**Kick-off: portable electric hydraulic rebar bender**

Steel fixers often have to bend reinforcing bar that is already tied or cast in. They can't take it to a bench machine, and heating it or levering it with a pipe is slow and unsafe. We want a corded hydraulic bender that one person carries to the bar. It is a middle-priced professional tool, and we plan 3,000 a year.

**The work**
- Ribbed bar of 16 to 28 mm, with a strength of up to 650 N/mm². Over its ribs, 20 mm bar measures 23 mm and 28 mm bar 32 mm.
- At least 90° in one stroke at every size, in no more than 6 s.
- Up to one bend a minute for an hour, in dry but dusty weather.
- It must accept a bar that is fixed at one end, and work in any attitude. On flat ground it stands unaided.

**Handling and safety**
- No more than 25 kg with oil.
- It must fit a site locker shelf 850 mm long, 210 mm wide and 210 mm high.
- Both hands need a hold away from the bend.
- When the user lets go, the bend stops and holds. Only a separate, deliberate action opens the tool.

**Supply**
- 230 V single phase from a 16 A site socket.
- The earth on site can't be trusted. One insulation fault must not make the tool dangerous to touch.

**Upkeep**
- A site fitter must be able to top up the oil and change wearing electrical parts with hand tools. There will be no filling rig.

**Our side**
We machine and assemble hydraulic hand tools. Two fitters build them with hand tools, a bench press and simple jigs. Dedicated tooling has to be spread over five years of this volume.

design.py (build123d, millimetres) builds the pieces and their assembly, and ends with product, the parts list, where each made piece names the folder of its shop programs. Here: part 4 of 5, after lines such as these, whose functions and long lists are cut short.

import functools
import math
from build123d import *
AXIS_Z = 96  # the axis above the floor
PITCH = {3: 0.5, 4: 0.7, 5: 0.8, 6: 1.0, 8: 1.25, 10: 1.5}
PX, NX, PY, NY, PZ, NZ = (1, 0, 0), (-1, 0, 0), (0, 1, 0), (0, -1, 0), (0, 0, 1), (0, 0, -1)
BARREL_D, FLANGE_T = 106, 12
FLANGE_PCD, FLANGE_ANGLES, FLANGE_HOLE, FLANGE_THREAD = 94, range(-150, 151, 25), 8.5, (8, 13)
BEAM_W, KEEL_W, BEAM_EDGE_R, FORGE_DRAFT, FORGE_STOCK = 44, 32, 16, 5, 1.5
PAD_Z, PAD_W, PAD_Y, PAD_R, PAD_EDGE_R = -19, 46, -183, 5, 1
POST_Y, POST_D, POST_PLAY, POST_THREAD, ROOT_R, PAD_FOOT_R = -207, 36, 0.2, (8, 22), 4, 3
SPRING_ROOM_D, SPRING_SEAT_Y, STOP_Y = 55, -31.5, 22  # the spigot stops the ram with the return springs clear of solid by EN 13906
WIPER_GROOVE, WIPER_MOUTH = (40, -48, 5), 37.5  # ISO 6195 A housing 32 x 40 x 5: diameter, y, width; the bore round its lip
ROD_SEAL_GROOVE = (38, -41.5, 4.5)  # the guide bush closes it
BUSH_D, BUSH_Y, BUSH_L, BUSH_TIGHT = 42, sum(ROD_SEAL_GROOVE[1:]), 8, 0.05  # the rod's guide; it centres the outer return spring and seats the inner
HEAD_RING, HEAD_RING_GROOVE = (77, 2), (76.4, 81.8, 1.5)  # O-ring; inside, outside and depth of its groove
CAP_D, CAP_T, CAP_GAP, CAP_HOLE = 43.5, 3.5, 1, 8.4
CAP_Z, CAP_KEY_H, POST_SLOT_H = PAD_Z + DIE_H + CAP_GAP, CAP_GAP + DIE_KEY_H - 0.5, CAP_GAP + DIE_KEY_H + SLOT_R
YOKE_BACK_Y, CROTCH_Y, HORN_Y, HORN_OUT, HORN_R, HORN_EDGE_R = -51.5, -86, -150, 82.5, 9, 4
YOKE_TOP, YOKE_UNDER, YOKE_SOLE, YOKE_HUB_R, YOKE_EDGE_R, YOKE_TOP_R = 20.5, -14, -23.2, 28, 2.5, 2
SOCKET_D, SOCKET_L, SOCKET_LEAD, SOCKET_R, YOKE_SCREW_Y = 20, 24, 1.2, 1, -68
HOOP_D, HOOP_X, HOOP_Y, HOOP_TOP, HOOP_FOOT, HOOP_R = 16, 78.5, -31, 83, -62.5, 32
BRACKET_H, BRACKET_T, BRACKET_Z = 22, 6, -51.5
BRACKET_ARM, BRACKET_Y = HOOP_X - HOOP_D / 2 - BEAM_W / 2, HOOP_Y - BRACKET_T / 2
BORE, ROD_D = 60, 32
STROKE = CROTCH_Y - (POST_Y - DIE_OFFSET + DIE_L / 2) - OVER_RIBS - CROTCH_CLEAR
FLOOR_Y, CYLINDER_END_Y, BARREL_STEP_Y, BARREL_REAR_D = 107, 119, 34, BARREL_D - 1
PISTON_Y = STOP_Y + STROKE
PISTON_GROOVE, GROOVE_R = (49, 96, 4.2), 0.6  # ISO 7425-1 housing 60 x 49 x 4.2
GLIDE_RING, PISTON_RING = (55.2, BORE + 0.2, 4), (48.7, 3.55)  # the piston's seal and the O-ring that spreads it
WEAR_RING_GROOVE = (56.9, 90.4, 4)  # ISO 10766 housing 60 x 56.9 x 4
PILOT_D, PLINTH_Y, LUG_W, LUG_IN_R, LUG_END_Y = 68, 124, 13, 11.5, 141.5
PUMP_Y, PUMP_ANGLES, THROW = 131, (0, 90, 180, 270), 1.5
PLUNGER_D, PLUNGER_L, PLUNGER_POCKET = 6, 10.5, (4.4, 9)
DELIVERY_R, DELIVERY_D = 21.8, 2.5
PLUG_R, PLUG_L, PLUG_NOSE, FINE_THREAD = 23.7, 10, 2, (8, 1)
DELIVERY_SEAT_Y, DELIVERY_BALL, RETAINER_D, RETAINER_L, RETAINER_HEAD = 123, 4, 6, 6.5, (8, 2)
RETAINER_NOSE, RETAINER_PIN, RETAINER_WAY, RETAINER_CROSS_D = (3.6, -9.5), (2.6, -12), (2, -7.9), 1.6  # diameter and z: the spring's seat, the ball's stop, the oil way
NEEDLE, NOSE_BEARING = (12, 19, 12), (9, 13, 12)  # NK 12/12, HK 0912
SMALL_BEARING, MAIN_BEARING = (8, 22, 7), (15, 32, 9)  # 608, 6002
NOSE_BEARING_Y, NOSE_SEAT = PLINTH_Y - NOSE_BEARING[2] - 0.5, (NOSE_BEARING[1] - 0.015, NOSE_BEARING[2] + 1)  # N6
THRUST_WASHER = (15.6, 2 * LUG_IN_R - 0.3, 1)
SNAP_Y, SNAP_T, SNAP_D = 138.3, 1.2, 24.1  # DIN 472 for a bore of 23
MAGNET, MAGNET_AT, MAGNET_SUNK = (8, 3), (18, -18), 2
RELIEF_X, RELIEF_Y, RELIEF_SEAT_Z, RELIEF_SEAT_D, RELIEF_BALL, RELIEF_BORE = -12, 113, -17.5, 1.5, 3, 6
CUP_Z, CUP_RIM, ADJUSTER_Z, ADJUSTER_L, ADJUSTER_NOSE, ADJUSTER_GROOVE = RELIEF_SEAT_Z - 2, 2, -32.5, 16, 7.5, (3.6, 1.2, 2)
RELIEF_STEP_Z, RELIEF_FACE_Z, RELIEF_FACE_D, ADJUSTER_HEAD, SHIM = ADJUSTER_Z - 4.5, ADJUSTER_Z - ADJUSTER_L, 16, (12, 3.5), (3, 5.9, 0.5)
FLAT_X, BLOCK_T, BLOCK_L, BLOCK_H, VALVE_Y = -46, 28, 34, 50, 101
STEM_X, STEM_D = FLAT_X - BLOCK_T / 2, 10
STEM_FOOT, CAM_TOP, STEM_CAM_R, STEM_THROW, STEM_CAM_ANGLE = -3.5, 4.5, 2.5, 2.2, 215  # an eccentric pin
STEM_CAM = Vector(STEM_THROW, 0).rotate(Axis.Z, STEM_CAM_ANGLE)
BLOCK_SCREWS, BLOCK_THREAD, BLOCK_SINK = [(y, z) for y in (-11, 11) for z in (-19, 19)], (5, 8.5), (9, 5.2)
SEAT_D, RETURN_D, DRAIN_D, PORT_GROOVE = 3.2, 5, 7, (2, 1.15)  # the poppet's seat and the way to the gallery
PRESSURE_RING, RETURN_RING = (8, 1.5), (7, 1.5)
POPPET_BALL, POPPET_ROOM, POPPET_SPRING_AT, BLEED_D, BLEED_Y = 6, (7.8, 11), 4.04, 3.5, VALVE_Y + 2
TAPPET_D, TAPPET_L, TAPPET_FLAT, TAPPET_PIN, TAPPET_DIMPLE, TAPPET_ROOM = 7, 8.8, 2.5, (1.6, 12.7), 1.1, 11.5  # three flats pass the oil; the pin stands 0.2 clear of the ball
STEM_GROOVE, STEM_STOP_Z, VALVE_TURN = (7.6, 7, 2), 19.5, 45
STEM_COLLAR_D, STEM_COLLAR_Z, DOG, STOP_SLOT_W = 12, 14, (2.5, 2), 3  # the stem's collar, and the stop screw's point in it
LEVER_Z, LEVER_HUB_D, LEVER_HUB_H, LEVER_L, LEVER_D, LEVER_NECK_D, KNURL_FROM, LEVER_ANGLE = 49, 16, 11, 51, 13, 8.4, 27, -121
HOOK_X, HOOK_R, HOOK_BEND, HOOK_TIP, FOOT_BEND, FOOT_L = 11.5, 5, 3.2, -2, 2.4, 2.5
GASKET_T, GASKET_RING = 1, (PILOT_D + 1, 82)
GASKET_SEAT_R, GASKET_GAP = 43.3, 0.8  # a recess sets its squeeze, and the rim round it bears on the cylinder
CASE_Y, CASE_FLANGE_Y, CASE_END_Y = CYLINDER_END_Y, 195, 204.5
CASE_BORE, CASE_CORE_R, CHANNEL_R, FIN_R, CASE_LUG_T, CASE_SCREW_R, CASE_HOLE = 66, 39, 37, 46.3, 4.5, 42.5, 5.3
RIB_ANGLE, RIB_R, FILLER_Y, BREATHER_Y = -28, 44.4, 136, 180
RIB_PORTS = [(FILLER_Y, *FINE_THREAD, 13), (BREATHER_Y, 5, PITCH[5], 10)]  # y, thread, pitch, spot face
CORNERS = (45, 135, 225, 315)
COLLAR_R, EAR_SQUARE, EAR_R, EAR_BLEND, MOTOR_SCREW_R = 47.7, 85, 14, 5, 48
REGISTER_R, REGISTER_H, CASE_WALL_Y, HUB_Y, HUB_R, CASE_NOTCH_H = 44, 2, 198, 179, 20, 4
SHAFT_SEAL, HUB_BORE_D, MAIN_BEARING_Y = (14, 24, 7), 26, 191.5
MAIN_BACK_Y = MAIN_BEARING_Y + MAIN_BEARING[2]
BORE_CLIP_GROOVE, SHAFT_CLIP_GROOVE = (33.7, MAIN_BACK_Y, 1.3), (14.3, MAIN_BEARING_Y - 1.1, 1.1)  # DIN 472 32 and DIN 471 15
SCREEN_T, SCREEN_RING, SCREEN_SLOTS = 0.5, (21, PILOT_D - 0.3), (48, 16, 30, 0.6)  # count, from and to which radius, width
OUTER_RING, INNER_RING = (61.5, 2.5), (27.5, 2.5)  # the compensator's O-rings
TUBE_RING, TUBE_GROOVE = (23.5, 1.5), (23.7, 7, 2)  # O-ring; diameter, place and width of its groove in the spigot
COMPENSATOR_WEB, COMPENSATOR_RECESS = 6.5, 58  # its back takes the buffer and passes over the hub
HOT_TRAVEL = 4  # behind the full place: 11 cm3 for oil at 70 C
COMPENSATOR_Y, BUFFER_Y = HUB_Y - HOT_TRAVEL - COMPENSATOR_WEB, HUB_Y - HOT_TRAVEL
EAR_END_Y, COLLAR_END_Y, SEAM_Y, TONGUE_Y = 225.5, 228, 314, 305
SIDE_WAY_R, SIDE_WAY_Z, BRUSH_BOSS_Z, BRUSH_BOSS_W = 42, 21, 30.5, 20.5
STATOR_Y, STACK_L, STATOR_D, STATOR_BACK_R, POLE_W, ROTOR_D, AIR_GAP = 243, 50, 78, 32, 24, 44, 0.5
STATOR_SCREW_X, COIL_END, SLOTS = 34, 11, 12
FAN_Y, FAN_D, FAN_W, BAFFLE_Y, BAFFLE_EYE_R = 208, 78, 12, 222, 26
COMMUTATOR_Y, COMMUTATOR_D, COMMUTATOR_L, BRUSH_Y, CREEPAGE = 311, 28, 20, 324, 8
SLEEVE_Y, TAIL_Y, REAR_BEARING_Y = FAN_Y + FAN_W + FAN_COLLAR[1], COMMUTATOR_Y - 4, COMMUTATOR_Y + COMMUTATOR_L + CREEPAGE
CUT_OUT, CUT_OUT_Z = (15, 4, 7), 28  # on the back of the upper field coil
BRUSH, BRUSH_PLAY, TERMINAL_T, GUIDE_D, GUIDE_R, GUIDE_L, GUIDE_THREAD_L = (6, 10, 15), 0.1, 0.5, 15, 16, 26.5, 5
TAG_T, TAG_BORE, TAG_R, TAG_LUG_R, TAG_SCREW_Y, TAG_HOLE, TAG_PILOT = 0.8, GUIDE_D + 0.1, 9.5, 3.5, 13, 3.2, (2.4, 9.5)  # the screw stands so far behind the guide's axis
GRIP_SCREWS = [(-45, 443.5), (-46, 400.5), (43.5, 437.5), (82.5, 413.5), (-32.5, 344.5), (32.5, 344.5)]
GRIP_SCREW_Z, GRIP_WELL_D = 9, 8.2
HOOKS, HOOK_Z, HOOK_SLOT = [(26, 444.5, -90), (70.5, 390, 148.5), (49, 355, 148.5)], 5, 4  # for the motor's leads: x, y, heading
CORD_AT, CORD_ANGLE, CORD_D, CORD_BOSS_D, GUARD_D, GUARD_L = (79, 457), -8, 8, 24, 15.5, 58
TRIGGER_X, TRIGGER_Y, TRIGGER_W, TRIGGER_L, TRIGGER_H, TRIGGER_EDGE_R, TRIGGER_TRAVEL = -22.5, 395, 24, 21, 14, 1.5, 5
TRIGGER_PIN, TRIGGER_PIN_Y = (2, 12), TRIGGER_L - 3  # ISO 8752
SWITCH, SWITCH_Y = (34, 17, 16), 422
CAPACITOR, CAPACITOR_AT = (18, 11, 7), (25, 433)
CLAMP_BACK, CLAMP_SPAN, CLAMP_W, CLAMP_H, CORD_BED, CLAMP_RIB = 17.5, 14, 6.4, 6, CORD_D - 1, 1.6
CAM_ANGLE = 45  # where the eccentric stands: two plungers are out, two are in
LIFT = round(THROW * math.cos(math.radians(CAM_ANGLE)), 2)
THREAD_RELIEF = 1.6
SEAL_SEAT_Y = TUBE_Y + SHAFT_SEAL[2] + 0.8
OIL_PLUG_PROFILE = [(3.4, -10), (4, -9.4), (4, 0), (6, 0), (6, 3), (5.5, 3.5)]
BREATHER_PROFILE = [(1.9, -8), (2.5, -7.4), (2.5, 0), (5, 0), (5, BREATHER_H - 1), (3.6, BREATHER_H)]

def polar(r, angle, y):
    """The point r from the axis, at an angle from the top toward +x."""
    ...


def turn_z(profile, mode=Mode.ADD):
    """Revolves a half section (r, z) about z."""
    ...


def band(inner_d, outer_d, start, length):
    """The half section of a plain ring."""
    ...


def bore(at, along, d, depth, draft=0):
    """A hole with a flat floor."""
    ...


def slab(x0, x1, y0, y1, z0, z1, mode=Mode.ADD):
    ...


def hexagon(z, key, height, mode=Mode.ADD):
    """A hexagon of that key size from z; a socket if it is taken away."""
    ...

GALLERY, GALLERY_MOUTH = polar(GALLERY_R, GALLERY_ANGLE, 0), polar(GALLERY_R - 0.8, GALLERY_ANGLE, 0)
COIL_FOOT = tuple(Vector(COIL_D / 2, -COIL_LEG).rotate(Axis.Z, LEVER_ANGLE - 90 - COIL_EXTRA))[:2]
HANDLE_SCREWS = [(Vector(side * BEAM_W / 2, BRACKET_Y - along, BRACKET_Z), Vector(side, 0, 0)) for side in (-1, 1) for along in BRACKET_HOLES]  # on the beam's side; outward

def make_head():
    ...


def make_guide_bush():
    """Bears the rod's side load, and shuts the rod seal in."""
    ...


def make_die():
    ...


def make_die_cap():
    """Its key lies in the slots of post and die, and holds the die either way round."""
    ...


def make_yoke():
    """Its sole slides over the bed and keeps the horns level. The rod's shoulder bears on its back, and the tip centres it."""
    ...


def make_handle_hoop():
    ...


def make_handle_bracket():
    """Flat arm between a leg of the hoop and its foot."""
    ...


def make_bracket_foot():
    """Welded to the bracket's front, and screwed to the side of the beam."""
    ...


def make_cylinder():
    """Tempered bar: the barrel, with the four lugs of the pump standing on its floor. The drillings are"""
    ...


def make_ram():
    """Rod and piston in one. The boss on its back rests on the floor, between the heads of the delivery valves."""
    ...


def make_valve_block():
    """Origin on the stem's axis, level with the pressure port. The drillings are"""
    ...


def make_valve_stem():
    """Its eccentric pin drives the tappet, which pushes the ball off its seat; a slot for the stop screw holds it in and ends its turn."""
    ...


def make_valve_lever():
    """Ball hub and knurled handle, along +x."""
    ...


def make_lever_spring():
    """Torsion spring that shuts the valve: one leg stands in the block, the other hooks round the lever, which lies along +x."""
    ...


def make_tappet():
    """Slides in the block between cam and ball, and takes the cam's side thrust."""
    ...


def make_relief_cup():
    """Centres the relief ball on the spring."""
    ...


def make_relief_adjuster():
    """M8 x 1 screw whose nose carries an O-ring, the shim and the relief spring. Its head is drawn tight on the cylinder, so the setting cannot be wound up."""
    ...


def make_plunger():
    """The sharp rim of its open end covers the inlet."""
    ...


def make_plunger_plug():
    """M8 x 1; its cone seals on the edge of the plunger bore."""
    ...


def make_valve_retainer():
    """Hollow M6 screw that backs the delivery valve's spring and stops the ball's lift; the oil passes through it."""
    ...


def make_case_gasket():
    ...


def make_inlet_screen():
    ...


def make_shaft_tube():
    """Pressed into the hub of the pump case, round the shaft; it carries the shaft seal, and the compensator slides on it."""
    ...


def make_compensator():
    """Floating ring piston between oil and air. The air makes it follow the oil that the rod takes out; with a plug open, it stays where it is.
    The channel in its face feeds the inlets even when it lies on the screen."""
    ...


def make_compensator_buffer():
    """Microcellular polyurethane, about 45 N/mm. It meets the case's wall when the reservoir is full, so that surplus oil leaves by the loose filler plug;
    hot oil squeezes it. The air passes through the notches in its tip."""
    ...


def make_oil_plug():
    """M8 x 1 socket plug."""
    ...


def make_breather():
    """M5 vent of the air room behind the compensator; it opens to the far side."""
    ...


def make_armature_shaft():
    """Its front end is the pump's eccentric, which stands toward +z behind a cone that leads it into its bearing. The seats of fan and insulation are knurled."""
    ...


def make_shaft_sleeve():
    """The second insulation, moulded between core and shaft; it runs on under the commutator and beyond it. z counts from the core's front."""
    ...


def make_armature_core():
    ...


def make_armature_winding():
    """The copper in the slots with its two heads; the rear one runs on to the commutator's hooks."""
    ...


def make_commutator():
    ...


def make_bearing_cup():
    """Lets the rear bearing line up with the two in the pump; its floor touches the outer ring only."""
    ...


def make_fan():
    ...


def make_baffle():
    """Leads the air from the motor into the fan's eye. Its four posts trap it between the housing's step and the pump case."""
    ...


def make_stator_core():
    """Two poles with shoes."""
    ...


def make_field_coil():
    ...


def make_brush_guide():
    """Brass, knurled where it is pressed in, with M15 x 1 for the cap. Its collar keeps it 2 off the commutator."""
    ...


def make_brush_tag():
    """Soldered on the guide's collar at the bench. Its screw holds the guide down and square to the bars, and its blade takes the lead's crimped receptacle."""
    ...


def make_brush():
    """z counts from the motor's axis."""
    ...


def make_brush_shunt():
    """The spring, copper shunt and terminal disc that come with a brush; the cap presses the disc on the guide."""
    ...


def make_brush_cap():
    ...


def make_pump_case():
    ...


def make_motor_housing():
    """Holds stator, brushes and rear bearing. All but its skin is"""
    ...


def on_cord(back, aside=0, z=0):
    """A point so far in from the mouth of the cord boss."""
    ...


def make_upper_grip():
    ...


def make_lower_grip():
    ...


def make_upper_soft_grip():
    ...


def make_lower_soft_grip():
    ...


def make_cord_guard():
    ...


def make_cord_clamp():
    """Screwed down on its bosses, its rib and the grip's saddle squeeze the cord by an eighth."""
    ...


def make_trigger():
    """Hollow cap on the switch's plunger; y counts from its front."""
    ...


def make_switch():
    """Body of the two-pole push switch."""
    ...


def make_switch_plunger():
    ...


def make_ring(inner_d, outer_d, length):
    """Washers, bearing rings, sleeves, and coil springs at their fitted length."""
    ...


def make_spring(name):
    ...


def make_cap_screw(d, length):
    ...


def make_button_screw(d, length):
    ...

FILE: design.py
def make_tapping_screw(d, length):
    with BuildPart() as screw:
        turn_z([(0, -length), (0.1 * d, -length), (d / 2, 0.8 * d - length), (d / 2, 0), (0.95 * d, 0), (0.95 * d, 0.8 * d, 0.45 * d), (0, 0.8 * d)])
        with BuildSketch(Plane.XY.offset(0.3 * d)):
            Rectangle(d, 0.22 * d)
            Rectangle(0.22 * d, d)
        extrude(amount=d, mode=Mode.SUBTRACT)
    return screw.part


def make_set_screw(d, length):
    """With a dog point."""
    with BuildPart() as screw:
        turn_z([(0, -length), (DOG[0] / 2, -length), (DOG[0] / 2, DOG[1] - length), (d / 2, DOG[1] + 0.7 - length), (d / 2, 0), (0, 0)])
        hexagon(-d / 2, d / 2, d, Mode.SUBTRACT)
    return screw.part


def make_dome_nut():
    with BuildPart() as nut:
        hexagon(0, 10, 4.8)
        turn_z([(0, 0), (5, 0), (5.8, 0.6), (5.8, 4.2), (5, 4.8), (0, 4.8)], Mode.INTERSECT)
        turn_z([(0, 4.8), (4.75, 4.8), (4.75, 12, 4.5), (0, 12)])
        bore((0, 0, 0), PZ, 6, 7.2)
    return nut.part


def make_split_ring(inner_d, outer_d, thickness, gap):
    """Spring washers, circlips and wear ring."""
    with BuildPart() as ring:
        turn_z(band(inner_d, outer_d, 0, thickness))
        slab(0, outer_d, -gap / 2, gap / 2, 0, thickness, Mode.SUBTRACT)
    return ring.part


def make_o_ring(inner_d, cord):
    with BuildPart() as ring:
        Torus((inner_d + cord) / 2, cord / 2)
    return ring.part


def make_shaft_seal():
    """Open toward +z, where the oil is; the second lip faces the air, and shuts while the pump draws."""
    a, b, width = SHAFT_SEAL[0] / 2, SHAFT_SEAL[1] / 2, SHAFT_SEAL[2]
    with BuildPart() as seal:
        turn_z([(a - 0.1, 0), (a + 0.5, 0), (a + 1.6, 0.7), (a + 2.2, 0), (b, 0), (b, width), (b - 1.5, width), (b - 1.5, 1.6), (a + 2, 1.6), (a + 2, width - 1),
                (a + 0.6, width - 1), (a - 0.15, width - 2), (a + 1, 1.6), (a - 0.1, 0.4)])
    return seal.part


def make_can(size):
    """The case of the capacitor or of the thermal cut-out."""
    with BuildPart() as can:
        Box(*size)
    return can.part


def make_ball(d):
    with BuildPart() as ball:
        Sphere(d / 2)
    return ball.part


def make_rod_seal():
    """U-ring, open toward +z; its lips stand 0.25 into rod and bore."""
    a, b, width = ROD_D / 2, ROD_SEAL_GROOVE[0] / 2, ROD_SEAL_GROOVE[2] - 0.5
    with BuildPart() as seal:
        turn_z([(a + 0.1, 0), (b - 0.1, 0, GROOVE_R), (b + 0.25, width - 0.8), (b - 0.2, width), (b - 0.6, width), ((a + b) / 2, width / 2, 0.3),
                (a + 0.6, width), (a + 0.2, width), (a - 0.25, width - 0.8)])
    return seal.part


def make_wiper():
    """Its lip stands out of the groove, toward +z, and 0.2 into the rod."""
    a, b, width = ROD_D / 2, WIPER_GROOVE[0] / 2, WIPER_GROOVE[2]
    with BuildPart() as wiper:
        turn_z([(a + 0.6, 0), (b + 0.1, 0), (b + 0.1, width), (a + 2.2, width), (a + 0.5, width + 1.5), (a - 0.2, width + 1.5), (a - 0.2, width + 0.8), (a + 0.6, width - 1)])
    return wiper.part


# ---- The machine ----

def point(x, y=None, z=None):
    """A point of the machine, counted from the floor."""
    x, y, z = x if y is None else (x, y, z)
    return [round(x, 3), round(y, 3), round(z + AXIS_Z, 3)]


def at(origin=(0, 0, 0), way=PZ, turn=0):
    """The place of a piece whose origin lies at a point of the machine, with its z axis that way."""
    way = Vector(way)
    return Plane(Vector(origin) + Vector(0, 0, AXIS_Z), x_dir=PY if abs(way.X) > 1e-6 else PX, z_dir=way).location * Rot(0, 0, turn)


def on_axis(y, way=PY, turn=0):
    return at((0, y, 0), way, turn)


def copies(name, count, first=1):
    return [f"{name}-{k}" for k in range(first, first + count)]


def made(name, material, finish, **more):
    return {name: {"folder": name.lower().replace(" ", "_"), "material": material, "finish": finish, **more}}


def bought(name, what, **more):
    return {name: {"bought": what, **more}}


def thread(male, d, pitch, start, end):
    return {"male": male, "d": d, "pitch": pitch, "from": list(start), "to": list(end)}


def put(names, way=None, travel=60, **more):
    step = {"put": [names] if isinstance(names, str) else names, **more}
    return step if way is None else {**step, "from": list(way), "travel": travel}


if __name__ == "__main__":
    pump_ways = [polar(1, angle, 0) for angle in PUMP_ANGLES]
    lifts = [LIFT, LIFT, -LIFT, -LIFT]
    plunger_rs = [NEEDLE[1] / 2 + lift for lift in lifts]
    spring_rs = [r + PLUNGER_L - PLUNGER_POCKET[1] for r in plunger_rs]
    rib_way = polar(1, RIB_ANGLE, 0)
    stem = Vector(STEM_X, VALVE_Y, 0)
    hub_top = LEVER_Z + LEVER_HUB_H / 2
    ring_y = COMPENSATOR_Y + COMPENSATOR_WEB / 2
    tappet_at = stem + (STEM_CAM.X + STEM_CAM_R, 0, 0)
    coil_back = STATOR_Y + STACK_L + COIL_END - 0.1
    cut_out_at = Vector(0, coil_back + CUT_OUT[1] / 2, CUT_OUT_Z)
    brush_ways = (Vector(PZ), Vector(NZ))
    brush_at = Vector(0, BRUSH_Y, 0)
    seated = lambda ball, seat: math.sqrt(ball ** 2 - seat ** 2) / 2

    flange_screw, spring_washer_8, handle_screw = make_cap_screw(8, 25), make_split_ring(8.1, 12.7, 2, 0.8), make_cap_screw(6, 16)
    motor_screw, motor_washer, spring_washer_5 = make_cap_screw(5, 30), make_ring(5.3, 10, 1), make_split_ring(5.1, 8.8, 1.2, 0.6)
    case_screw, grip_screw, clamp_screw, stator_screw = make_button_screw(5, 16), make_tapping_screw(3.9, 19), make_tapping_screw(2.9, 13), make_tapping_screw(4.2, 63)
    cover_screw, spring_washer_6 = make_tapping_screw(3.9, 32), make_split_ring(6.1, 9.9, 1.6, 0.6)
    plunger, plunger_plug, retainer, delivery_ball = make_plunger(), make_plunger_plug(), make_valve_retainer(), make_ball(DELIVERY_BALL)
    spring_out, spring_in, delivery_spring = (make_spring(name) for name in ("plunger out", "plunger in", "delivery"))
    bracket, bracket_foot, thrust_washer = make_handle_bracket(), make_bracket_foot(), make_ring(*THRUST_WASHER)
    oil_plug, sealing_washer = make_oil_plug(), make_ring(8.2, 11.5, 1)
    field_coil, brush_guide, brush, brush_shunt, brush_cap = make_field_coil(), make_brush_guide(), make_brush(), make_brush_shunt(), make_brush_cap()
    brush_tag, tag_screw = make_brush_tag(), make_tapping_screw(2.9, 9.5)

    assembly = Compound(children=[
        at() * make_cylinder(),  # Cylinder-1
        at() * make_head(),  # Head-1
        *[at(polar(FLANGE_PCD / 2, a, 0), NY, 3 * a) * spring_washer_8 for a in FLANGE_ANGLES],  # Spring washer M8
        *[at(polar(FLANGE_PCD / 2, a, -2), NY) * flange_screw for a in FLANGE_ANGLES],  # Flange screw
        on_axis(FLANGE_T - 0.75) * make_o_ring(*HEAD_RING),  # Head O-ring-1
        on_axis(ROD_SEAL_GROOVE[1]) * make_rod_seal(),  # Rod seal-1
        on_axis(sum(WIPER_GROOVE[1:]), NY) * make_wiper(),  # Wiper-1
        on_axis(BUSH_Y) * make_guide_bush(),  # Guide bush-1
        at((0, POST_Y, PAD_Z)) * make_die(),  # Die-1
        at((0, POST_Y, CAP_Z)) * make_die_cap(),  # Die cap-1
        at((0, POST_Y, CAP_Z + CAP_T), turn=120) * spring_washer_8,  # Spring washer M8-14
        at((0, POST_Y, CAP_Z + CAP_T + 2)) * make_cap_screw(8, 25),  # Die screw-1
        at() * make_yoke(),  # Yoke-1
        at((0, YOKE_SCREW_Y, YOKE_HUB_R + 0.5)) * make_cap_screw(5, 20),  # Yoke screw-1
        at((0, HOOP_Y, 0)) * make_handle_hoop(),  # Handle hoop-1
        *[at((side * BEAM_W / 2, BRACKET_Y, BRACKET_Z)) * Rot(0, 90 - 90 * side, 0) * bracket for side in (-1, 1)],  # Handle bracket
        *[at((side * BEAM_W / 2, BRACKET_Y, BRACKET_Z)) * Rot(0, 90 - 90 * side, 0) * bracket_foot for side in (-1, 1)],  # Bracket foot
        *[at(place + outward * BRACKET_T, outward) * spring_washer_6 for place, outward in HANDLE_SCREWS],  # Spring washer M6
        *[at(place + outward * (BRACKET_T + 1.6), outward) * handle_screw for place, outward in HANDLE_SCREWS],  # Handle screw

        at() * make_ram(),  # Ram-1
        on_axis(PISTON_GROOVE[1] + PISTON_GROOVE[2] / 2) * make_o_ring(*PISTON_RING),  # Piston O-ring-1
        on_axis(PISTON_GROOVE[1] + 0.1) * make_ring(*GLIDE_RING),  # Piston seal-1
        on_axis(WEAR_RING_GROOVE[1] + 0.05) * make_split_ring(WEAR_RING_GROOVE[0], BORE, WEAR_RING_GROOVE[2] - 0.1, 2),  # Wear ring-1
        on_axis(SPRING_SEAT_Y) * make_spring("return"),  # Return spring-1
        on_axis(BUSH_Y + BUSH_L) * make_spring("inner return"),  # Inner return spring-1
        at((RELIEF_X, RELIEF_Y, RELIEF_SEAT_Z - seated(RELIEF_BALL, RELIEF_SEAT_D))) * make_ball(RELIEF_BALL),  # Relief ball-1
        at((RELIEF_X, RELIEF_Y, CUP_Z), NZ) * make_relief_cup(),  # Relief cup-1
        at((RELIEF_X, RELIEF_Y, ADJUSTER_Z + SHIM[2])) * make_spring("relief"),  # Relief spring-1
        at((RELIEF_X, RELIEF_Y, ADJUSTER_Z)) * make_ring(*SHIM),  # Relief shim-1
        at((RELIEF_X, RELIEF_Y, ADJUSTER_Z), NZ) * make_relief_adjuster(),  # Relief adjuster-1
        at((RELIEF_X, RELIEF_Y, ADJUSTER_Z - 2.2)) * make_o_ring(3.5, 1.5),  # Adjuster O-ring-1

        at(stem) * make_valve_block(),  # Valve block-1
        *[at((FLAT_X - BLOCK_T + BLOCK_SINK[1], VALVE_Y + y, z), NX) * motor_screw for y, z in BLOCK_SCREWS],  # Block screw
        at((FLAT_X - PORT_GROOVE[1] / 2, VALVE_Y, 0), PX) * make_o_ring(*PRESSURE_RING),  # Pressure port O-ring-1
        at((FLAT_X - PORT_GROOVE[1] / 2, VALVE_Y, GALLERY.Z), PX) * make_o_ring(*RETURN_RING),  # Return port O-ring-1
        at((FLAT_X + seated(POPPET_BALL, SEAT_D), VALVE_Y, 0), PX) * make_ball(POPPET_BALL),  # Poppet ball-1
        at(tappet_at, PX) * make_tappet(),  # Tappet-1
        at((FLAT_X + POPPET_SPRING_AT, VALVE_Y, 0), PX) * make_spring("poppet"),  # Poppet spring-1
        at(stem) * make_valve_stem(),  # Valve stem-1
        at(stem + (0, 0, STEM_GROOVE[1] + STEM_GROOVE[2] / 2)) * make_o_ring(7.5, 1.5),  # Stem O-ring-1
        at(stem + (-BLOCK_T / 2, 0, STEM_STOP_Z), NX) * make_set_screw(4, 10),  # Stop screw-1
        at(stem, turn=LEVER_ANGLE) * make_lever_spring(),  # Lever spring-1
        at(stem + (0, 0, LEVER_Z), turn=LEVER_ANGLE) * make_valve_lever(),  # Valve lever-1
        at(stem + (0, 0, hub_top)) * spring_washer_6,  # Spring washer M6-5
        at(stem + (0, 0, hub_top + 1.6)) * make_dome_nut(),  # Dome nut-1

        *[at(polar(r, a, PUMP_Y), way) * plunger for r, a, way in zip(plunger_rs, PUMP_ANGLES, pump_ways)],  # Plunger
        *[at(polar(spring_rs[k], PUMP_ANGLES[k], PUMP_Y), pump_ways[k]) * spring_out for k in (0, 1)],  # Plunger spring out
        *[at(polar(spring_rs[k], PUMP_ANGLES[k], PUMP_Y), pump_ways[k]) * spring_in for k in (2, 3)],  # Plunger spring in
        *[at(polar(PLUG_R, a, PUMP_Y), way) * plunger_plug for a, way in zip(PUMP_ANGLES, pump_ways)],  # Plunger plug
        *[at(polar(DELIVERY_R, a, DELIVERY_SEAT_Y - seated(DELIVERY_BALL, DELIVERY_D)), PY) * delivery_ball for a in PUMP_ANGLES],  # Delivery ball

        *[at(polar(DELIVERY_R, a, FLOOR_Y - RETAINER_NOSE[1]), PY) * delivery_spring for a in PUMP_ANGLES],  # Delivery spring
        *[at(polar(DELIVERY_R, a, FLOOR_Y), NY) * retainer for a in PUMP_ANGLES],  # Valve retainer
        on_axis(NOSE_BEARING_Y) * make_ring(*NOSE_BEARING),  # Nose bearing-1
        *[on_axis(y) * thrust_washer for y in (PLINTH_Y, SNAP_Y - 1)],  # Thrust washer
        at(polar(THROW, CAM_ANGLE, PLINTH_Y + 1.15), PY) * make_ring(*NEEDLE),  # Needle bearing-1
        on_axis(SNAP_Y, turn=45) * make_split_ring(19.5, SNAP_D, SNAP_T, 4),  # Snap ring-1
        at((MAGNET_AT[0], PLINTH_Y - MAGNET_SUNK, MAGNET_AT[1]), PY) * make_ring(0, *MAGNET),  # Magnet-1
        on_axis(LUG_END_Y) * make_inlet_screen(),  # Inlet screen-1

        at((0, CYLINDER_END_Y - (GASKET_T - GASKET_GAP) / 2, 0)) * make_case_gasket(),  # Case gasket-1
        at() * make_pump_case(),  # Pump case-1
        *[at(polar(CASE_SCREW_R, a, CASE_Y + CASE_LUG_T + 1.2), PY) * case_screw for a in CORNERS],  # Case screw
        on_axis(HUB_Y) * make_shaft_tube(),  # Shaft tube-1
        on_axis(HUB_Y + TUBE_GROOVE[1] + TUBE_GROOVE[2] / 2) * make_o_ring(*TUBE_RING),  # Tube O-ring-1
        on_axis(COMPENSATOR_Y) * make_compensator(),  # Compensator-1
        on_axis(ring_y) * make_o_ring(*OUTER_RING),  # Compensator outer O-ring-1
        on_axis(ring_y) * make_o_ring(*INNER_RING),  # Compensator inner O-ring-1
        on_axis(BUFFER_Y) * make_compensator_buffer(),  # Compensator buffer-1
        at(polar(RIB_R, RIB_ANGLE, FILLER_Y), rib_way) * sealing_washer,  # Sealing washer-1
        at(polar(RIB_R + 1, RIB_ANGLE, FILLER_Y), rib_way) * oil_plug,  # Oil plug-1
        at((FLAT_X - BLOCK_T, VALVE_Y, 0), NX) * sealing_washer,  # Sealing washer-2
        at((FLAT_X - BLOCK_T - 1, VALVE_Y, 0), NX) * oil_plug,  # Oil plug-2
        at(polar(RIB_R, RIB_ANGLE, BREATHER_Y), rib_way) * make_breather(),  # Breather-1
        on_axis(SEAL_SEAT_Y, NY) * make_shaft_seal(),  # Shaft seal-1
        on_axis(MAIN_BEARING_Y) * make_ring(20.5, *MAIN_BEARING[1:]),  # Bearing 6002 outer-1
        on_axis(MAIN_BEARING_Y) * make_ring(MAIN_BEARING[0], 20.4, MAIN_BEARING[2]),  # Bearing 6002 inner-1
        on_axis(MAIN_BACK_Y) * make_split_ring(27.5, BORE_CLIP_GROOVE[0], 1.2, 5),  # Bearing circlip-1
        on_axis(MAIN_BEARING_Y, NY) * make_split_ring(SHAFT_CLIP_GROOVE[0], 18.7, 1, 2),  # Shaft circlip-1

        at() * Rot(0, CAM_ANGLE, 0) * make_armature_shaft(),  # Armature shaft-1
        on_axis(FAN_Y) * make_fan(),  # Fan-1
        on_axis(STATOR_Y) * make_shaft_sleeve(),  # Shaft sleeve-1
        on_axis(STATOR_Y) * make_armature_core(),  # Armature core-1
        on_axis(STATOR_Y) * make_armature_winding(),  # Armature winding-1
        on_axis(COMMUTATOR_Y) * make_commutator(),  # Commutator-1
        on_axis(REAR_BEARING_Y) * make_ring(12.6, *SMALL_BEARING[1:]),  # Bearing 608 outer-1
        on_axis(REAR_BEARING_Y) * make_ring(SMALL_BEARING[0], 12.5, SMALL_BEARING[2]),  # Bearing 608 inner-1
        on_axis(REAR_BEARING_Y) * make_bearing_cup(),  # Bearing cup-1
        at() * make_motor_housing(),  # Motor housing-1
        on_axis(STATOR_Y) * make_stator_core(),  # Stator core-1
        *[on_axis(STATOR_Y, turn=turn) * field_coil for turn in (180, 0)],  # Field coil
        at(cut_out_at) * make_can(CUT_OUT),  # Thermal cut-out-1
        *[at((side * STATOR_SCREW_X, STATOR_Y, 0), NY) * stator_screw for side in (-1, 1)],  # Stator screw
        on_axis(BAFFLE_Y) * make_baffle(),  # Baffle-1
        *[at(polar(MOTOR_SCREW_R, a, EAR_END_Y), PY) * motor_washer for a in CORNERS],  # Washer M5
        *[at(polar(r, a, y), PY) * spring_washer_5 for r, y in ((MOTOR_SCREW_R, EAR_END_Y + 1), (CASE_SCREW_R, CASE_Y + CASE_LUG_T)) for a in CORNERS],  # Spring washer M5
        *[at(polar(MOTOR_SCREW_R, a, EAR_END_Y + 2.2), PY) * motor_screw for a in CORNERS],  # Motor screw
        *[at(brush_at + way * GUIDE_R, way) * brush_guide for way in brush_ways],  # Brush guide
        *[at((0, BRUSH_Y, z)) * brush_tag for z in (BRUSH_BOSS_Z, -BRUSH_BOSS_Z - TAG_T)],  # Brush tag
        *[at(brush_at + (0, TAG_SCREW_Y, 0) + way * (BRUSH_BOSS_Z + TAG_T), way) * tag_screw for way in brush_ways],  # Tag screw
        *[at(brush_at, way) * brush for way in brush_ways],  # Brush
        *[at(brush_at + way * (COMMUTATOR_D / 2 + BRUSH[2]), way) * brush_shunt for way in brush_ways],  # Brush shunt
        *[at(brush_at + way * (GUIDE_R + GUIDE_L + TERMINAL_T), way) * brush_cap for way in brush_ways],  # Brush cap

        at() * make_upper_grip(),  # Upper grip-1
        at() * make_lower_grip(),  # Lower grip-1
        at() * make_upper_soft_grip(),  # Upper soft grip-1
        at() * make_lower_soft_grip(),  # Lower soft grip-1
        *[at((x, y, GRIP_SCREW_Z)) * grip_screw for x, y in GRIP_SCREWS[:4]],  # Grip screw
        *[at((x, y, GRIP_SCREW_Z)) * cover_screw for x, y in GRIP_SCREWS[4:]],  # Cover screw
        at((TRIGGER_X, SWITCH_Y, 0)) * make_switch(),  # Switch-1
        at((TRIGGER_X, SWITCH_Y, 0)) * make_switch_plunger(),  # Switch plunger-1
        at((TRIGGER_X, TRIGGER_Y, 0)) * make_trigger(),  # Trigger-1
        at((TRIGGER_X, TRIGGER_Y + TRIGGER_PIN_Y, -TRIGGER_PIN[1] / 2)) * make_split_ring(1.2, *TRIGGER_PIN, 0.3),  # Trigger pin-1
        at((*CAPACITOR_AT, 0)) * make_can(CAPACITOR),  # Capacitor-1
        at(on_cord(0), turn=CORD_ANGLE) * Rot(-90, 0, 0) * make_cord_guard(),  # Cord guard-1
        at(on_cord(CLAMP_BACK), turn=CORD_ANGLE) * make_cord_clamp(),  # Cord clamp-1
        *[at(on_cord(CLAMP_BACK, side * CLAMP_SPAN / 2, CLAMP_H - 1)) * clamp_screw for side in (-1, 1)],  # Clamp screw
    ])

    BLACK, BRIGHT, GREY, ORANGE = "blackened steel", "zinc steel", "#74838f plastic", "#ff6a24 plastic"
    ALLOY, NYLON, FREE_CUT = "alloy steel 42CrMo4", "PA6-GF30 V0", "free-cutting steel 11SMnPb30"
    RELIEF_BAR, RATED_RPM = 380, 15000
    RAM_NEWTONS = round(RELIEF_BAR * math.pi * BORE ** 2 / 40, -3)
    UNSCREWED, CAP_LIFT = 16 * 360, 16 * PITCH[8]
    terminal_x, coil_end = TRIGGER_X - 12 + SWITCH[0], polar(28.5, 35, coil_back)
    compensator_ends = [-HOT_TRAVEL, round(COMPENSATOR_Y - LUG_END_Y - SCREEN_T, 1)]
    hook_holds = {f"hook {k}": {"by": "Lower grip-1", "at": point(x, y, -HOOK_Z), "along": list(Vector(PY).rotate(Axis.Z, heading))} for k, (x, y, heading) in enumerate(HOOKS, 1)}
    low_screws = [k for k, a in enumerate(FLANGE_ANGLES, 1) if abs(a) > 100]
    tappet_lift = round(STEM_CAM.rotate(Axis.Z, VALVE_TURN).X - STEM_CAM.X, 2)
    poppet_lift = round(tappet_at.X + TAPPET_PIN[1] + tappet_lift - FLAT_X - seated(POPPET_BALL, SEAT_D) + seated(POPPET_BALL, TAPPET_DIMPLE), 2)

    product = {
        "name": "Portable electro-hydraulic rebar bender, 16 to 28 mm, 1250 W",
        "yearly": 3000,
        "pieces": {
            **made("Head", ALLOY, "#a9abae paint"),
            **made("Guide bush", "phosphor bronze", "bronze"),
            **made("Yoke", ALLOY, BLACK),
            **made("Die", ALLOY, BLACK),
            **made("Die cap", "steel C45", BLACK),
            **made("Handle hoop", "mild steel S235", "black paint"),
            **made("Handle bracket", "structural steel S355", "black paint"),
            **made("Bracket foot", "structural steel S355", "black paint"),
            **made("Cylinder", ALLOY, "#c9cbcd paint", threads=[
                *(thread(False, *FINE_THREAD, polar(PLUG_R + PLUG_NOSE, a, PUMP_Y), polar(PILOT_D / 2, a, PUMP_Y)) for a in PUMP_ANGLES),
                *(thread(False, RETAINER_D, PITCH[RETAINER_D], polar(DELIVERY_R, a, FLOOR_Y), polar(DELIVERY_R, a, FLOOR_Y + RETAINER_L + 1)) for a in PUMP_ANGLES),
                thread(False, *FINE_THREAD, (RELIEF_X, RELIEF_Y, RELIEF_STEP_Z - THREAD_RELIEF), (RELIEF_X, RELIEF_Y, RELIEF_FACE_Z))]),
            **made("Ram", ALLOY, "chrome"),
            **made("Return spring", "spring steel", "spring steel"),
            **made("Inner return spring", "spring steel", "spring steel"),
            **made("Relief cup", FREE_CUT, "steel"),
            **made("Relief spring", "spring steel", "spring steel"),
            **made("Relief adjuster", FREE_CUT, BLACK, threads=[thread(True, *FINE_THREAD, (0, 0, ADJUSTER_NOSE), (0, 0, ADJUSTER_L - THREAD_RELIEF))]),
            **made("Valve block", "steel C45", BLACK, threads=[thread(False, *FINE_THREAD, (-BLOCK_T / 2, 0, 0), (-STEM_D / 2, 0, 0))]),
            **made("Valve stem", ALLOY, BLACK),
            **made("Valve lever", FREE_CUT, BRIGHT),
            **made("Lever spring", "stainless spring steel 301", "stainless steel"),
            **made("Tappet", "bearing steel 100Cr6", "steel"),
            **made("Poppet spring", "spring steel", "spring steel"),
            **made("Plunger", "bearing steel 100Cr6", "steel"),
            **made("Plunger spring out", "spring steel", "spring steel"),
            **made("Plunger spring in", "spring steel", "spring steel"),  # the same spring, at the length that it has over a plunger that is in
            **made("Plunger plug", "steel C45", BLACK, threads=[thread(True, *FINE_THREAD, (0, 0, PLUG_NOSE), (0, 0, PLUG_L))]),
            **made("Delivery spring", "spring steel", "spring steel"),
            **made("Valve retainer", FREE_CUT, "steel", threads=[thread(True, RETAINER_D, PITCH[RETAINER_D], (0, 0, -THREAD_RELIEF), (0, 0, -RETAINER_L))]),
            **made("Thrust washer", "spring steel", "spring steel"),
            **made("Inlet screen", "stainless steel 304", "stainless steel"),
            **made("Case gasket", "rubber NBR", "black rubber"),
            **made("Pump case", "aluminium A380", "#a8a39a paint", threads=[
                thread(False, d, pitch, polar(RIB_R, RIB_ANGLE, y), polar(PILOT_D / 2, RIB_ANGLE, y)) for y, d, pitch, _ in RIB_PORTS]),
            **made("Shaft tube", "aluminium 6061-T6", "aluminium"),
            **made("Compensator", "aluminium 6061-T6", "aluminium"),
            **made("Compensator buffer", "foam", "#d9c27a plastic"),
            **made("Oil plug", FREE_CUT, BLACK, threads=[thread(True, *FINE_THREAD, (0, 0, -THREAD_RELIEF), (0, 0, OIL_PLUG_PROFILE[0][1]))]),
            **made("Breather", "brass C360", "brass", threads=[thread(True, 5, PITCH[5], (0, 0, -THREAD_RELIEF), (0, 0, BREATHER_PROFILE[0][1]))]),
            **made("Armature shaft", "case-hardening steel 20MnCr5", "steel"),
            **made("Shaft sleeve", "BMC", "#d8cfa8 plastic"),
            **made("Armature core", "electrical steel M400-50A", "steel"),
            **made("Armature winding", "copper winding", "copper"),
            **made("Bearing cup", "rubber NBR", "black rubber"),
            **made("Fan", "PA6-GF30", "white plastic"),
            **made("Baffle", NYLON, "black plastic"),
            **made("Stator core", "electrical steel M400-50A", "steel"),
            **made("Field coil", "copper winding", "copper"),
            **made("Brush guide", "brass C360", "brass", threads=[thread(True, GUIDE_D, 1, (0, 0, GUIDE_L - GUIDE_THREAD_L), (0, 0, GUIDE_L))]),
            **made("Brush tag", "brass C260", "tin"),
            **made("Brush cap", "bakelite", "black plastic", threads=[thread(False, GUIDE_D, 1, (0, 0, -GUIDE_THREAD_L), (0, 0, 0))]),
            **made("Motor housing", NYLON, GREY),
            **made("Upper grip", NYLON, GREY),
            **made("Lower grip", NYLON, GREY),
            **made("Upper soft grip", "TPE", ORANGE),
            **made("Lower soft grip", "TPE", ORANGE),
            **made("Trigger", NYLON, "black plastic"),
            **made("Cord guard", "rubber CR", "black rubber"),
            **made("Cord clamp", NYLON, "black plastic"),
            # The socket screws are class 12.9, the button screws 10.9. Block screws, plunger plugs and valve retainers are set with thread locker.
            **bought("Flange screw", "ISO4762 M8x25", finish=BLACK),
            **bought("Die screw", "ISO4762 M8x25", finish=BLACK),
            **bought("Yoke screw", "ISO4762 M5x20", finish=BLACK),
            **bought("Handle screw", "ISO4762 M6x16", finish=BLACK),
            **bought("Block screw", "ISO4762 M5x30", finish=BLACK),
            **bought("Motor screw", "ISO4762 M5x30", finish=BLACK),
            **bought("Case screw", "ISO7380 M5x16", finish=BLACK),
            **bought("Stop screw", "dog point set screw ISO 4028 M4x10 with locking patch", finish=BLACK, material="steel C45", grams=0.7, threads=[thread(True, 4, PITCH[4], (0, 0, 0), (0, 0, -7.3))]),
            **bought("Stator screw", "TAPPING 4.2x63"),
            **bought("Grip screw", "TAPPING 3.9x19", finish=BLACK),
            **bought("Cover screw", "TAPPING 3.9x32", finish=BLACK),
            **bought("Clamp screw", "TAPPING 2.9x13"),
            **bought("Tag screw", "TAPPING 2.9x9.5"),
            **bought("Dome nut", "DIN1587 M6", finish="chrome"),
            **bought("Relief shim", "shim ring DIN 988 3x6, 0.1 to 1 thick as the test bench asks", finish="steel", material="spring steel", grams=0.1),
            **bought("Washer M5", "ISO7089 M5", finish=BLACK),
            **bought("Spring washer M5", "spring washer DIN 7980 5", finish=BLACK, material="spring steel", grams=0.4),
            **bought("Spring washer M6", "spring washer DIN 7980 6", finish=BLACK, material="spring steel", grams=0.6),
            **bought("Spring washer M8", "spring washer DIN 7980 8", finish=BLACK, material="spring steel", grams=1.2),
            **bought("Sealing washer", "copper sealing ring DIN 7603 8x11.5x1", finish="copper", material="copper", grams=0.5),
            **bought("Trigger pin", "slotted spring pin ISO 8752 2x12", finish=BLACK, material="spring steel", grams=0.2),
            **bought("Snap ring", "circlip DIN 472 23x1.2", finish=BLACK, material="spring steel", grams=1.3, flexible=True),
            **bought("Bearing circlip", "circlip DIN 472 32x1.2", finish=BLACK, material="spring steel", grams=2.2, flexible=True),
            **bought("Shaft circlip", "circlip DIN 471 15x1", finish=BLACK, material="spring steel", grams=0.7, flexible=True),
            **bought("Head O-ring", "ORING 77x2"),
            **bought("Piston O-ring", "ORING 48.7x3.55"),
            **bought("Adjuster O-ring", "ORING 3.5x1.5"),
            **bought("Pressure port O-ring", "ORING 8x1.5"),
            **bought("Return port O-ring", "ORING 7x1.5"),
            **bought("Stem O-ring", "ORING 7.5x1.5"),
            **bought("Tube O-ring", "ORING 23.5x1.5"),
            **bought("Compensator outer O-ring", "ORING 61.5x2.5"),
            **bought("Compensator inner O-ring", "ORING 27.5x2.5"),
            **bought("Rod seal", "rod U-seal 32x38x4, polyurethane", finish="blue rubber", material="rubber PU", grams=1.4),
            **bought("Wiper", "wiper ring ISO 6195 A 32x40x5/6.5, polyurethane", finish="blue rubber", material="rubber PU", grams=2.6),
            **bought("Wear ring", "split piston guide ring ISO 10766 60x56.9x3.9, glass-filled polyamide", finish="black plastic", material="PA6-GF30", grams=1.5, flexible=True),
            **bought("Piston seal", "piston glide ring ISO 7425-1 60x49x4.2, hard polyurethane, 500 bar", finish="yellow rubber", material="rubber PU", grams=2),
            **bought("Shaft seal", "rotary shaft seal 14x24x7 FKM, with a short sprung lip for pressure and a second lip toward the air", finish="brown rubber", material="rubber FKM", grams=4),
            **bought("Relief ball", "BALL 3"),
            **bought("Poppet ball", "BALL 6"),
            **bought("Delivery ball", "BALL 4"),
            **bought("Magnet", "MAGNET 8x3"),
            **bought("Bearing 608 outer", "BEARING 608"),
            **bought("Bearing 608 inner", "BEARING 608"),
            **bought("Bearing 6002 outer", "BEARING 6002"),
            **bought("Bearing 6002 inner", "BEARING 6002"),
            **bought("Needle bearing", "needle roller bearing NK 12/12", finish="steel", material="bearing steel 100Cr6", grams=12),
            **bought("Nose bearing", "drawn cup needle roller bearing HK 0912", finish="steel", material="bearing steel 100Cr6", grams=4.6),
            **bought("Commutator", "hook commutator 28x13x20, 24 bars", finish="copper", material="copper", grams=48),
            **bought("Brush", "carbon brush 6x10x15 with spring, shunt and terminal", finish="dark grey plastic", material="graphite", grams=2),
            **bought("Brush shunt", "carbon brush 6x10x15 with spring, shunt and terminal", finish="copper", material="copper", grams=1.2),
            **bought("Switch", "two-pole push switch, spring return, 250 V 16 A", finish="black plastic", material="PA6", grams=18),
            **bought("Switch plunger", "two-pole push switch, spring return, 250 V 16 A", finish="black plastic", material="PA6", grams=1),
            **bought("Capacitor", "suppression capacitor X2 0.22 uF 275 V", finish="yellow plastic", material="PP", grams=2),
            **bought("Thermal cut-out", "motor thermal cut-out 250 V 10 A, opens at 120 C, a lead at each end", finish="white plastic", material="PBT-GF30", grams=1.5),
        },
        "bodies": {
            "frame": ["Cylinder-1", "Head-1"],  # with the balls, cup and springs of the delivery and relief valves, which the oil lifts by some tenths, and the brushes, which follow their wear
            "ram": ["Ram-1", "Piston O-ring-1", "Piston seal-1", "Wear ring-1", "Yoke-1", "Yoke screw-1"],
            "armature": ["Armature shaft-1", "Fan-1", "Shaft sleeve-1", "Armature core-1", "Armature winding-1", "Commutator-1", "Bearing 6002 inner-1", "Shaft circlip-1", "Bearing 608 inner-1"],
            "cam ring": ["Needle bearing-1"],
            **{f"plunger {k}": [f"Plunger-{k}"] for k in range(1, 5)},
            "compensator": ["Compensator-1", "Compensator outer O-ring-1", "Compensator inner O-ring-1", "Compensator buffer-1"],
            "lever": ["Valve stem-1", "Stem O-ring-1", "Valve lever-1", "Spring washer M6-5", "Dome nut-1"],
            "tappet": ["Tappet-1"],
            "poppet": ["Poppet ball-1"],
            "trigger": ["Trigger-1", "Trigger pin-1", "Switch plunger-1"],
            "die": ["Die-1"],
            "die cap": ["Die cap-1"],
            "die screw": ["Die screw-1", "Spring washer M8-14"],
        },
        "joins": [
            *([f"Handle bracket-{k}", name, "weld"] for k in (1, 2) for name in ("Handle hoop-1", f"Bracket foot-{k}")),  # MAG, on a jig as wide as the beam
            ["Magnet-1", "Cylinder-1", "magnet"],
            ["Guide bush-1", "Head-1", "press"],
            ["Nose bearing-1", "Cylinder-1", "press"],
            *(["Bearing cup-1", name, "press"] for name in ("Bearing 608 outer-1", "Motor housing-1")),
            ["Bearing 6002 outer-1", "Pump case-1", "press"],
            ["Shaft seal-1", "Shaft tube-1", "press"],
            ["Shaft tube-1", "Pump case-1", "press"],
            ["Compensator buffer-1", "Compensator-1", "glue"],  # on the dry side, and only ever pressed
            *([name, "Armature shaft-1", "press"] for name in ("Fan-1", "Bearing 6002 inner-1", "Bearing 608 inner-1")),
            ["Commutator-1", "Shaft sleeve-1", "glue"],  # bonded with epoxy against the sleeve's shoulder
            *(["Shaft sleeve-1", name, "overmould"] for name in ("Armature shaft-1", "Armature core-1")),
            ["Armature winding-1", "Armature core-1", "glue"],  # wound into the slots and varnished
            *([name, "Stator core-1", "glue"] for name in copies("Field coil", 2)),  # wound behind the pole shoes and varnished
            ["Thermal cut-out-1", "Field coil-1", "glue"],  # taped on and varnished with the coil
            *([name, "Motor housing-1", "press"] for name in copies("Brush guide", 2)),
            *([f"Brush tag-{k}", f"Brush guide-{k}", "solder"] for k in (1, 2)),  # on a jig that squares the brush's way to the tag, before either meets the nylon
            ["Baffle-1", "Motor housing-1", "press"],  # a light fit that holds it until the pump case traps it
            ["Upper soft grip-1", "Upper grip-1", "overmould"],
            ["Lower soft grip-1", "Lower grip-1", "overmould"],
            *(["Trigger pin-1", name, "press"] for name in ("Trigger-1", "Switch plunger-1")),
        ],
        "joints": [
            {"name": "ram", "type": "slide", "on": "frame", "moves": "ram", "at": point(0, PISTON_Y, 0), "axis": NY, "range": [0, STROKE]},
            {"name": "motor", "type": "hinge", "on": "frame", "moves": "armature", "at": point(0, MAIN_BEARING_Y + MAIN_BEARING[2] / 2, 0), "axis": PY},
            {"name": "cam ring", "type": "hinge", "on": "armature", "moves": "cam ring", "at": point(polar(THROW, CAM_ANGLE, PUMP_Y)), "axis": PY},
            *({"name": f"plunger {k + 1}", "type": "slide", "on": "frame", "moves": f"plunger {k + 1}", "at": point(polar(17, PUMP_ANGLES[k], PUMP_Y)), "axis": list(pump_ways[k]),
               "range": [round(-THROW - lifts[k], 2), round(THROW - lifts[k], 2)]} for k in range(4)),
            {"name": "compensator", "type": "slide", "on": "frame", "moves": "compensator", "at": point(0, ring_y, 0), "axis": NY, "range": compensator_ends, "holds_by": "load"},
            {"name": "lever", "type": "hinge", "on": "frame", "moves": "lever", "at": point(stem + (0, 0, STEM_COLLAR_Z)), "axis": PZ, "range": [0, VALVE_TURN]},
            {"name": "tappet", "type": "slide", "on": "frame", "moves": "tappet", "at": point(tappet_at + (TAPPET_L - 2, 0, 0)), "axis": PX, "range": [0, tappet_lift]},
            {"name": "poppet", "type": "slide", "on": "frame", "moves": "poppet", "at": point(FLAT_X, VALVE_Y, 0), "axis": PX, "range": [0, poppet_lift]},
            {"name": "trigger", "type": "slide", "on": "frame", "moves": "trigger", "at": point(TRIGGER_X, SWITCH_Y, 0), "axis": PY, "range": [0, TRIGGER_TRAVEL],
             "holds_by": "hand"},  # the switch's own spring returns it
            {"name": "die screw", "type": "screw", "on": "frame", "moves": "die screw", "at": point(0, POST_Y, CAP_Z), "axis": PZ, "pitch": PITCH[8], "range": [0, UNSCREWED], "comes_out": True},
            {"name": "die cap", "type": "slide", "on": "frame", "moves": "die cap", "at": point(0, POST_Y, CAP_Z), "axis": PZ, "range": [0, CAP_LIFT], "after": {"die screw": UNSCREWED},
             "holds_by": "hand"},  # with its screw out, it lifts right off
            {"name": "die", "type": "hinge", "on": "frame", "moves": "die", "at": point(0, POST_Y, 0), "axis": PZ, "after": {"die screw": UNSCREWED, "die cap": CAP_LIFT},
             "holds_by": ["Die cap-1", "Die-1"]},
        ],
        "stops": [
            {"joint": "ram", "at": 0, "between": ["Ram-1", "Cylinder-1"]},
            {"joint": "ram", "at": STROKE, "between": ["Ram-1", "Head-1"]},
            {"joint": "compensator", "at": compensator_ends[0], "between": ["Compensator-1", "Pump case-1"]},
            {"joint": "compensator", "at": compensator_ends[1], "between": ["Compensator-1", "Inlet screen-1"]},
            {"joint": "lever", "at": 0, "between": ["Valve stem-1", "Stop screw-1"]},
            {"joint": "lever", "at": VALVE_TURN, "between": ["Valve stem-1", "Stop screw-1"]},
            {"joint": "trigger", "at": 0, "between": ["Switch plunger-1", "Switch-1"]},
            {"joint": "trigger", "at": TRIGGER_TRAVEL, "between": ["Switch plunger-1", "Switch-1"]},
        ],
        "followers": [
            *({"joint": f"plunger {k}", "between": [f"Plunger-{k}", "Needle bearing-1"], "toward": -1} for k in range(1, 5)),
            {"joint": "tappet", "between": ["Tappet-1", "Valve stem-1"], "toward": -1},
            {"joint": "poppet", "between": ["Poppet ball-1", "Tappet-1"], "toward": -1},
        ],
        "bends": [["Compensator buffer-1", "Pump case-1"]],
        "springs": [
            *({"copy": name, "from": ["frame", point(0, y, 0)], "to": ["ram", point(0, PISTON_Y, 0)]} for name, y in (("Return spring-1", SPRING_SEAT_Y), ("Inner return spring-1", BUSH_Y + BUSH_L))),
            *({"copy": name, "from": [f"plunger {k + 1}", point(polar(spring_rs[k], PUMP_ANGLES[k], PUMP_Y))], "to": ["frame", point(polar(PLUG_R, PUMP_ANGLES[k], PUMP_Y))]}
              for k, name in enumerate(copies("Plunger spring out", 2) + copies("Plunger spring in", 2))),
            {"copy": "Poppet spring-1", "from": ["poppet", point(FLAT_X + POPPET_SPRING_AT, VALVE_Y, 0)], "to": ["frame", point(FLAT_X + POPPET_ROOM[1], VALVE_Y, 0)]},
            {"copy": "Lever spring-1", "from": ["frame", point(stem + (*COIL_FOOT, BLOCK_H / 2 - FOOT_L))],
             "to": ["lever", point(stem + Vector(HOOK_X, HOOK_TIP, LEVER_Z + HOOK_R + 0.3).rotate(Axis.Z, LEVER_ANGLE))]},
        ],

        # 850 W at the shaft at 15,000 rpm. Four plungers of 6 deliver over 1.6 of their stroke: 0.18 cm3 a turn, 42 cm3/s after losses, 15 mm/s at the ram.
        # At relief the motor slows to 12,000 rpm and takes 11 A. A full bend ends on the ram's stop, with 33 between die and crotch, or 24 with the die turned:
        # ribbed 28 bar then stands at 122 degrees, 25 at 111, 22 at 103, 20 at 111, 18 at 106 and 16 at 100.
        "drives": [
            {"joint": "motor", "by": ["Stator core-1", "Armature core-1"], "rated": 0.54, "peak": 1.3, "speed": 6 * RATED_RPM, "brake": False},
            {"joint": "ram", "by": ["Cylinder-1", "Ram-1"], "rated": 45000, "peak": RAM_NEWTONS, "speed": 15, "brake": False},  # oil drives it out and the delivery balls hold it; only the spring brings it back
        ],
        "tools": [{"on": "Yoke-1", "at": point(0, HORN_Y - 15, YOKE_UNDER), "payload_kg": 10}],  # two metres of 28 bar on the ledges
        "fills": [{"in": "Pump case-1", "of": "mineral oil", "litres": 0.11}, {"in": "Cylinder-1", "of": "mineral oil", "litres": 0.18}],  # ISO VG 46
        "order": [
            put("Cylinder-1"),
            put(copies("Delivery ball", 4), NY, 130), put(copies("Delivery spring", 4), NY, 130), put(copies("Valve retainer", 4), NY, 130),
            put("Nose bearing-1", PY), put("Thrust washer-1", PY), put("Needle bearing-1", PY), put("Thrust washer-2", PY), put("Snap ring-1", PY),
            *(put(name, way) for k, (way, spring) in enumerate(zip(pump_ways, copies("Plunger spring out", 2) + copies("Plunger spring in", 2)), 1)
              for name in (f"Plunger-{k}", spring, f"Plunger plug-{k}")),
            put("Magnet-1", PY),
            put("Relief ball-1", NZ), put("Relief cup-1", NZ), put("Relief spring-1", NZ),
            {"group": "adjuster", "steps": [put("Relief adjuster-1"), put("Adjuster O-ring-1", PZ), put("Relief shim-1", PZ)]}, put("@adjuster", NZ),
            {"group": "ram", "steps": [put("Ram-1"), put("Piston O-ring-1", PY), put("Piston seal-1", PY), put("Wear ring-1", NY, 180)]}, put("@ram", NY, 120),
            put("Inner return spring-1", NY, 190), put("Return spring-1", NY, 190),
            {"group": "head", "steps": [put("Head-1"), put("Rod seal-1", PY, 80), put("Guide bush-1", PY, 80), put("Wiper-1", NY, 20), put("Head O-ring-1", PY)]}, put("@head", NY, 120),
            put([f"Spring washer M8-{k}" for k in range(1, 14) if k not in low_screws], NY, 70),
            put([f"Flange screw-{k}" for k in range(1, 14) if k not in low_screws], NY, 90),
            *({"group": f"screw {k}", "steps": [put(f"Flange screw-{k}"), put(f"Spring washer M8-{k}", PY)]} for k in low_screws),
            *(put(f"@screw {k}", path=[[0, -23.1, 0], list(polar(60, FLANGE_ANGLES[k - 1], 0))]) for k in low_screws),
            {"group": "handle", "steps": [put("Handle hoop-1"), put(copies("Handle bracket", 2), NZ), put(copies("Bracket foot", 2), NY)]}, put("@handle", NY, 220),
            *(put(copies(name, 2, first), way) for first, way in ((1, NX), (3, PX)) for name in ("Spring washer M6", "Handle screw")),
            put("Inlet screen-1", PY), put("Case gasket-1", PY),
            {"group": "compensator", "steps": [put("Compensator-1"), put("Compensator outer O-ring-1", PY), put("Compensator inner O-ring-1", PY), put("Compensator buffer-1", PY)]},
            {"group": "tube", "steps": [put("Shaft tube-1"), put("Tube O-ring-1", PY), put("Shaft seal-1", NY)]},
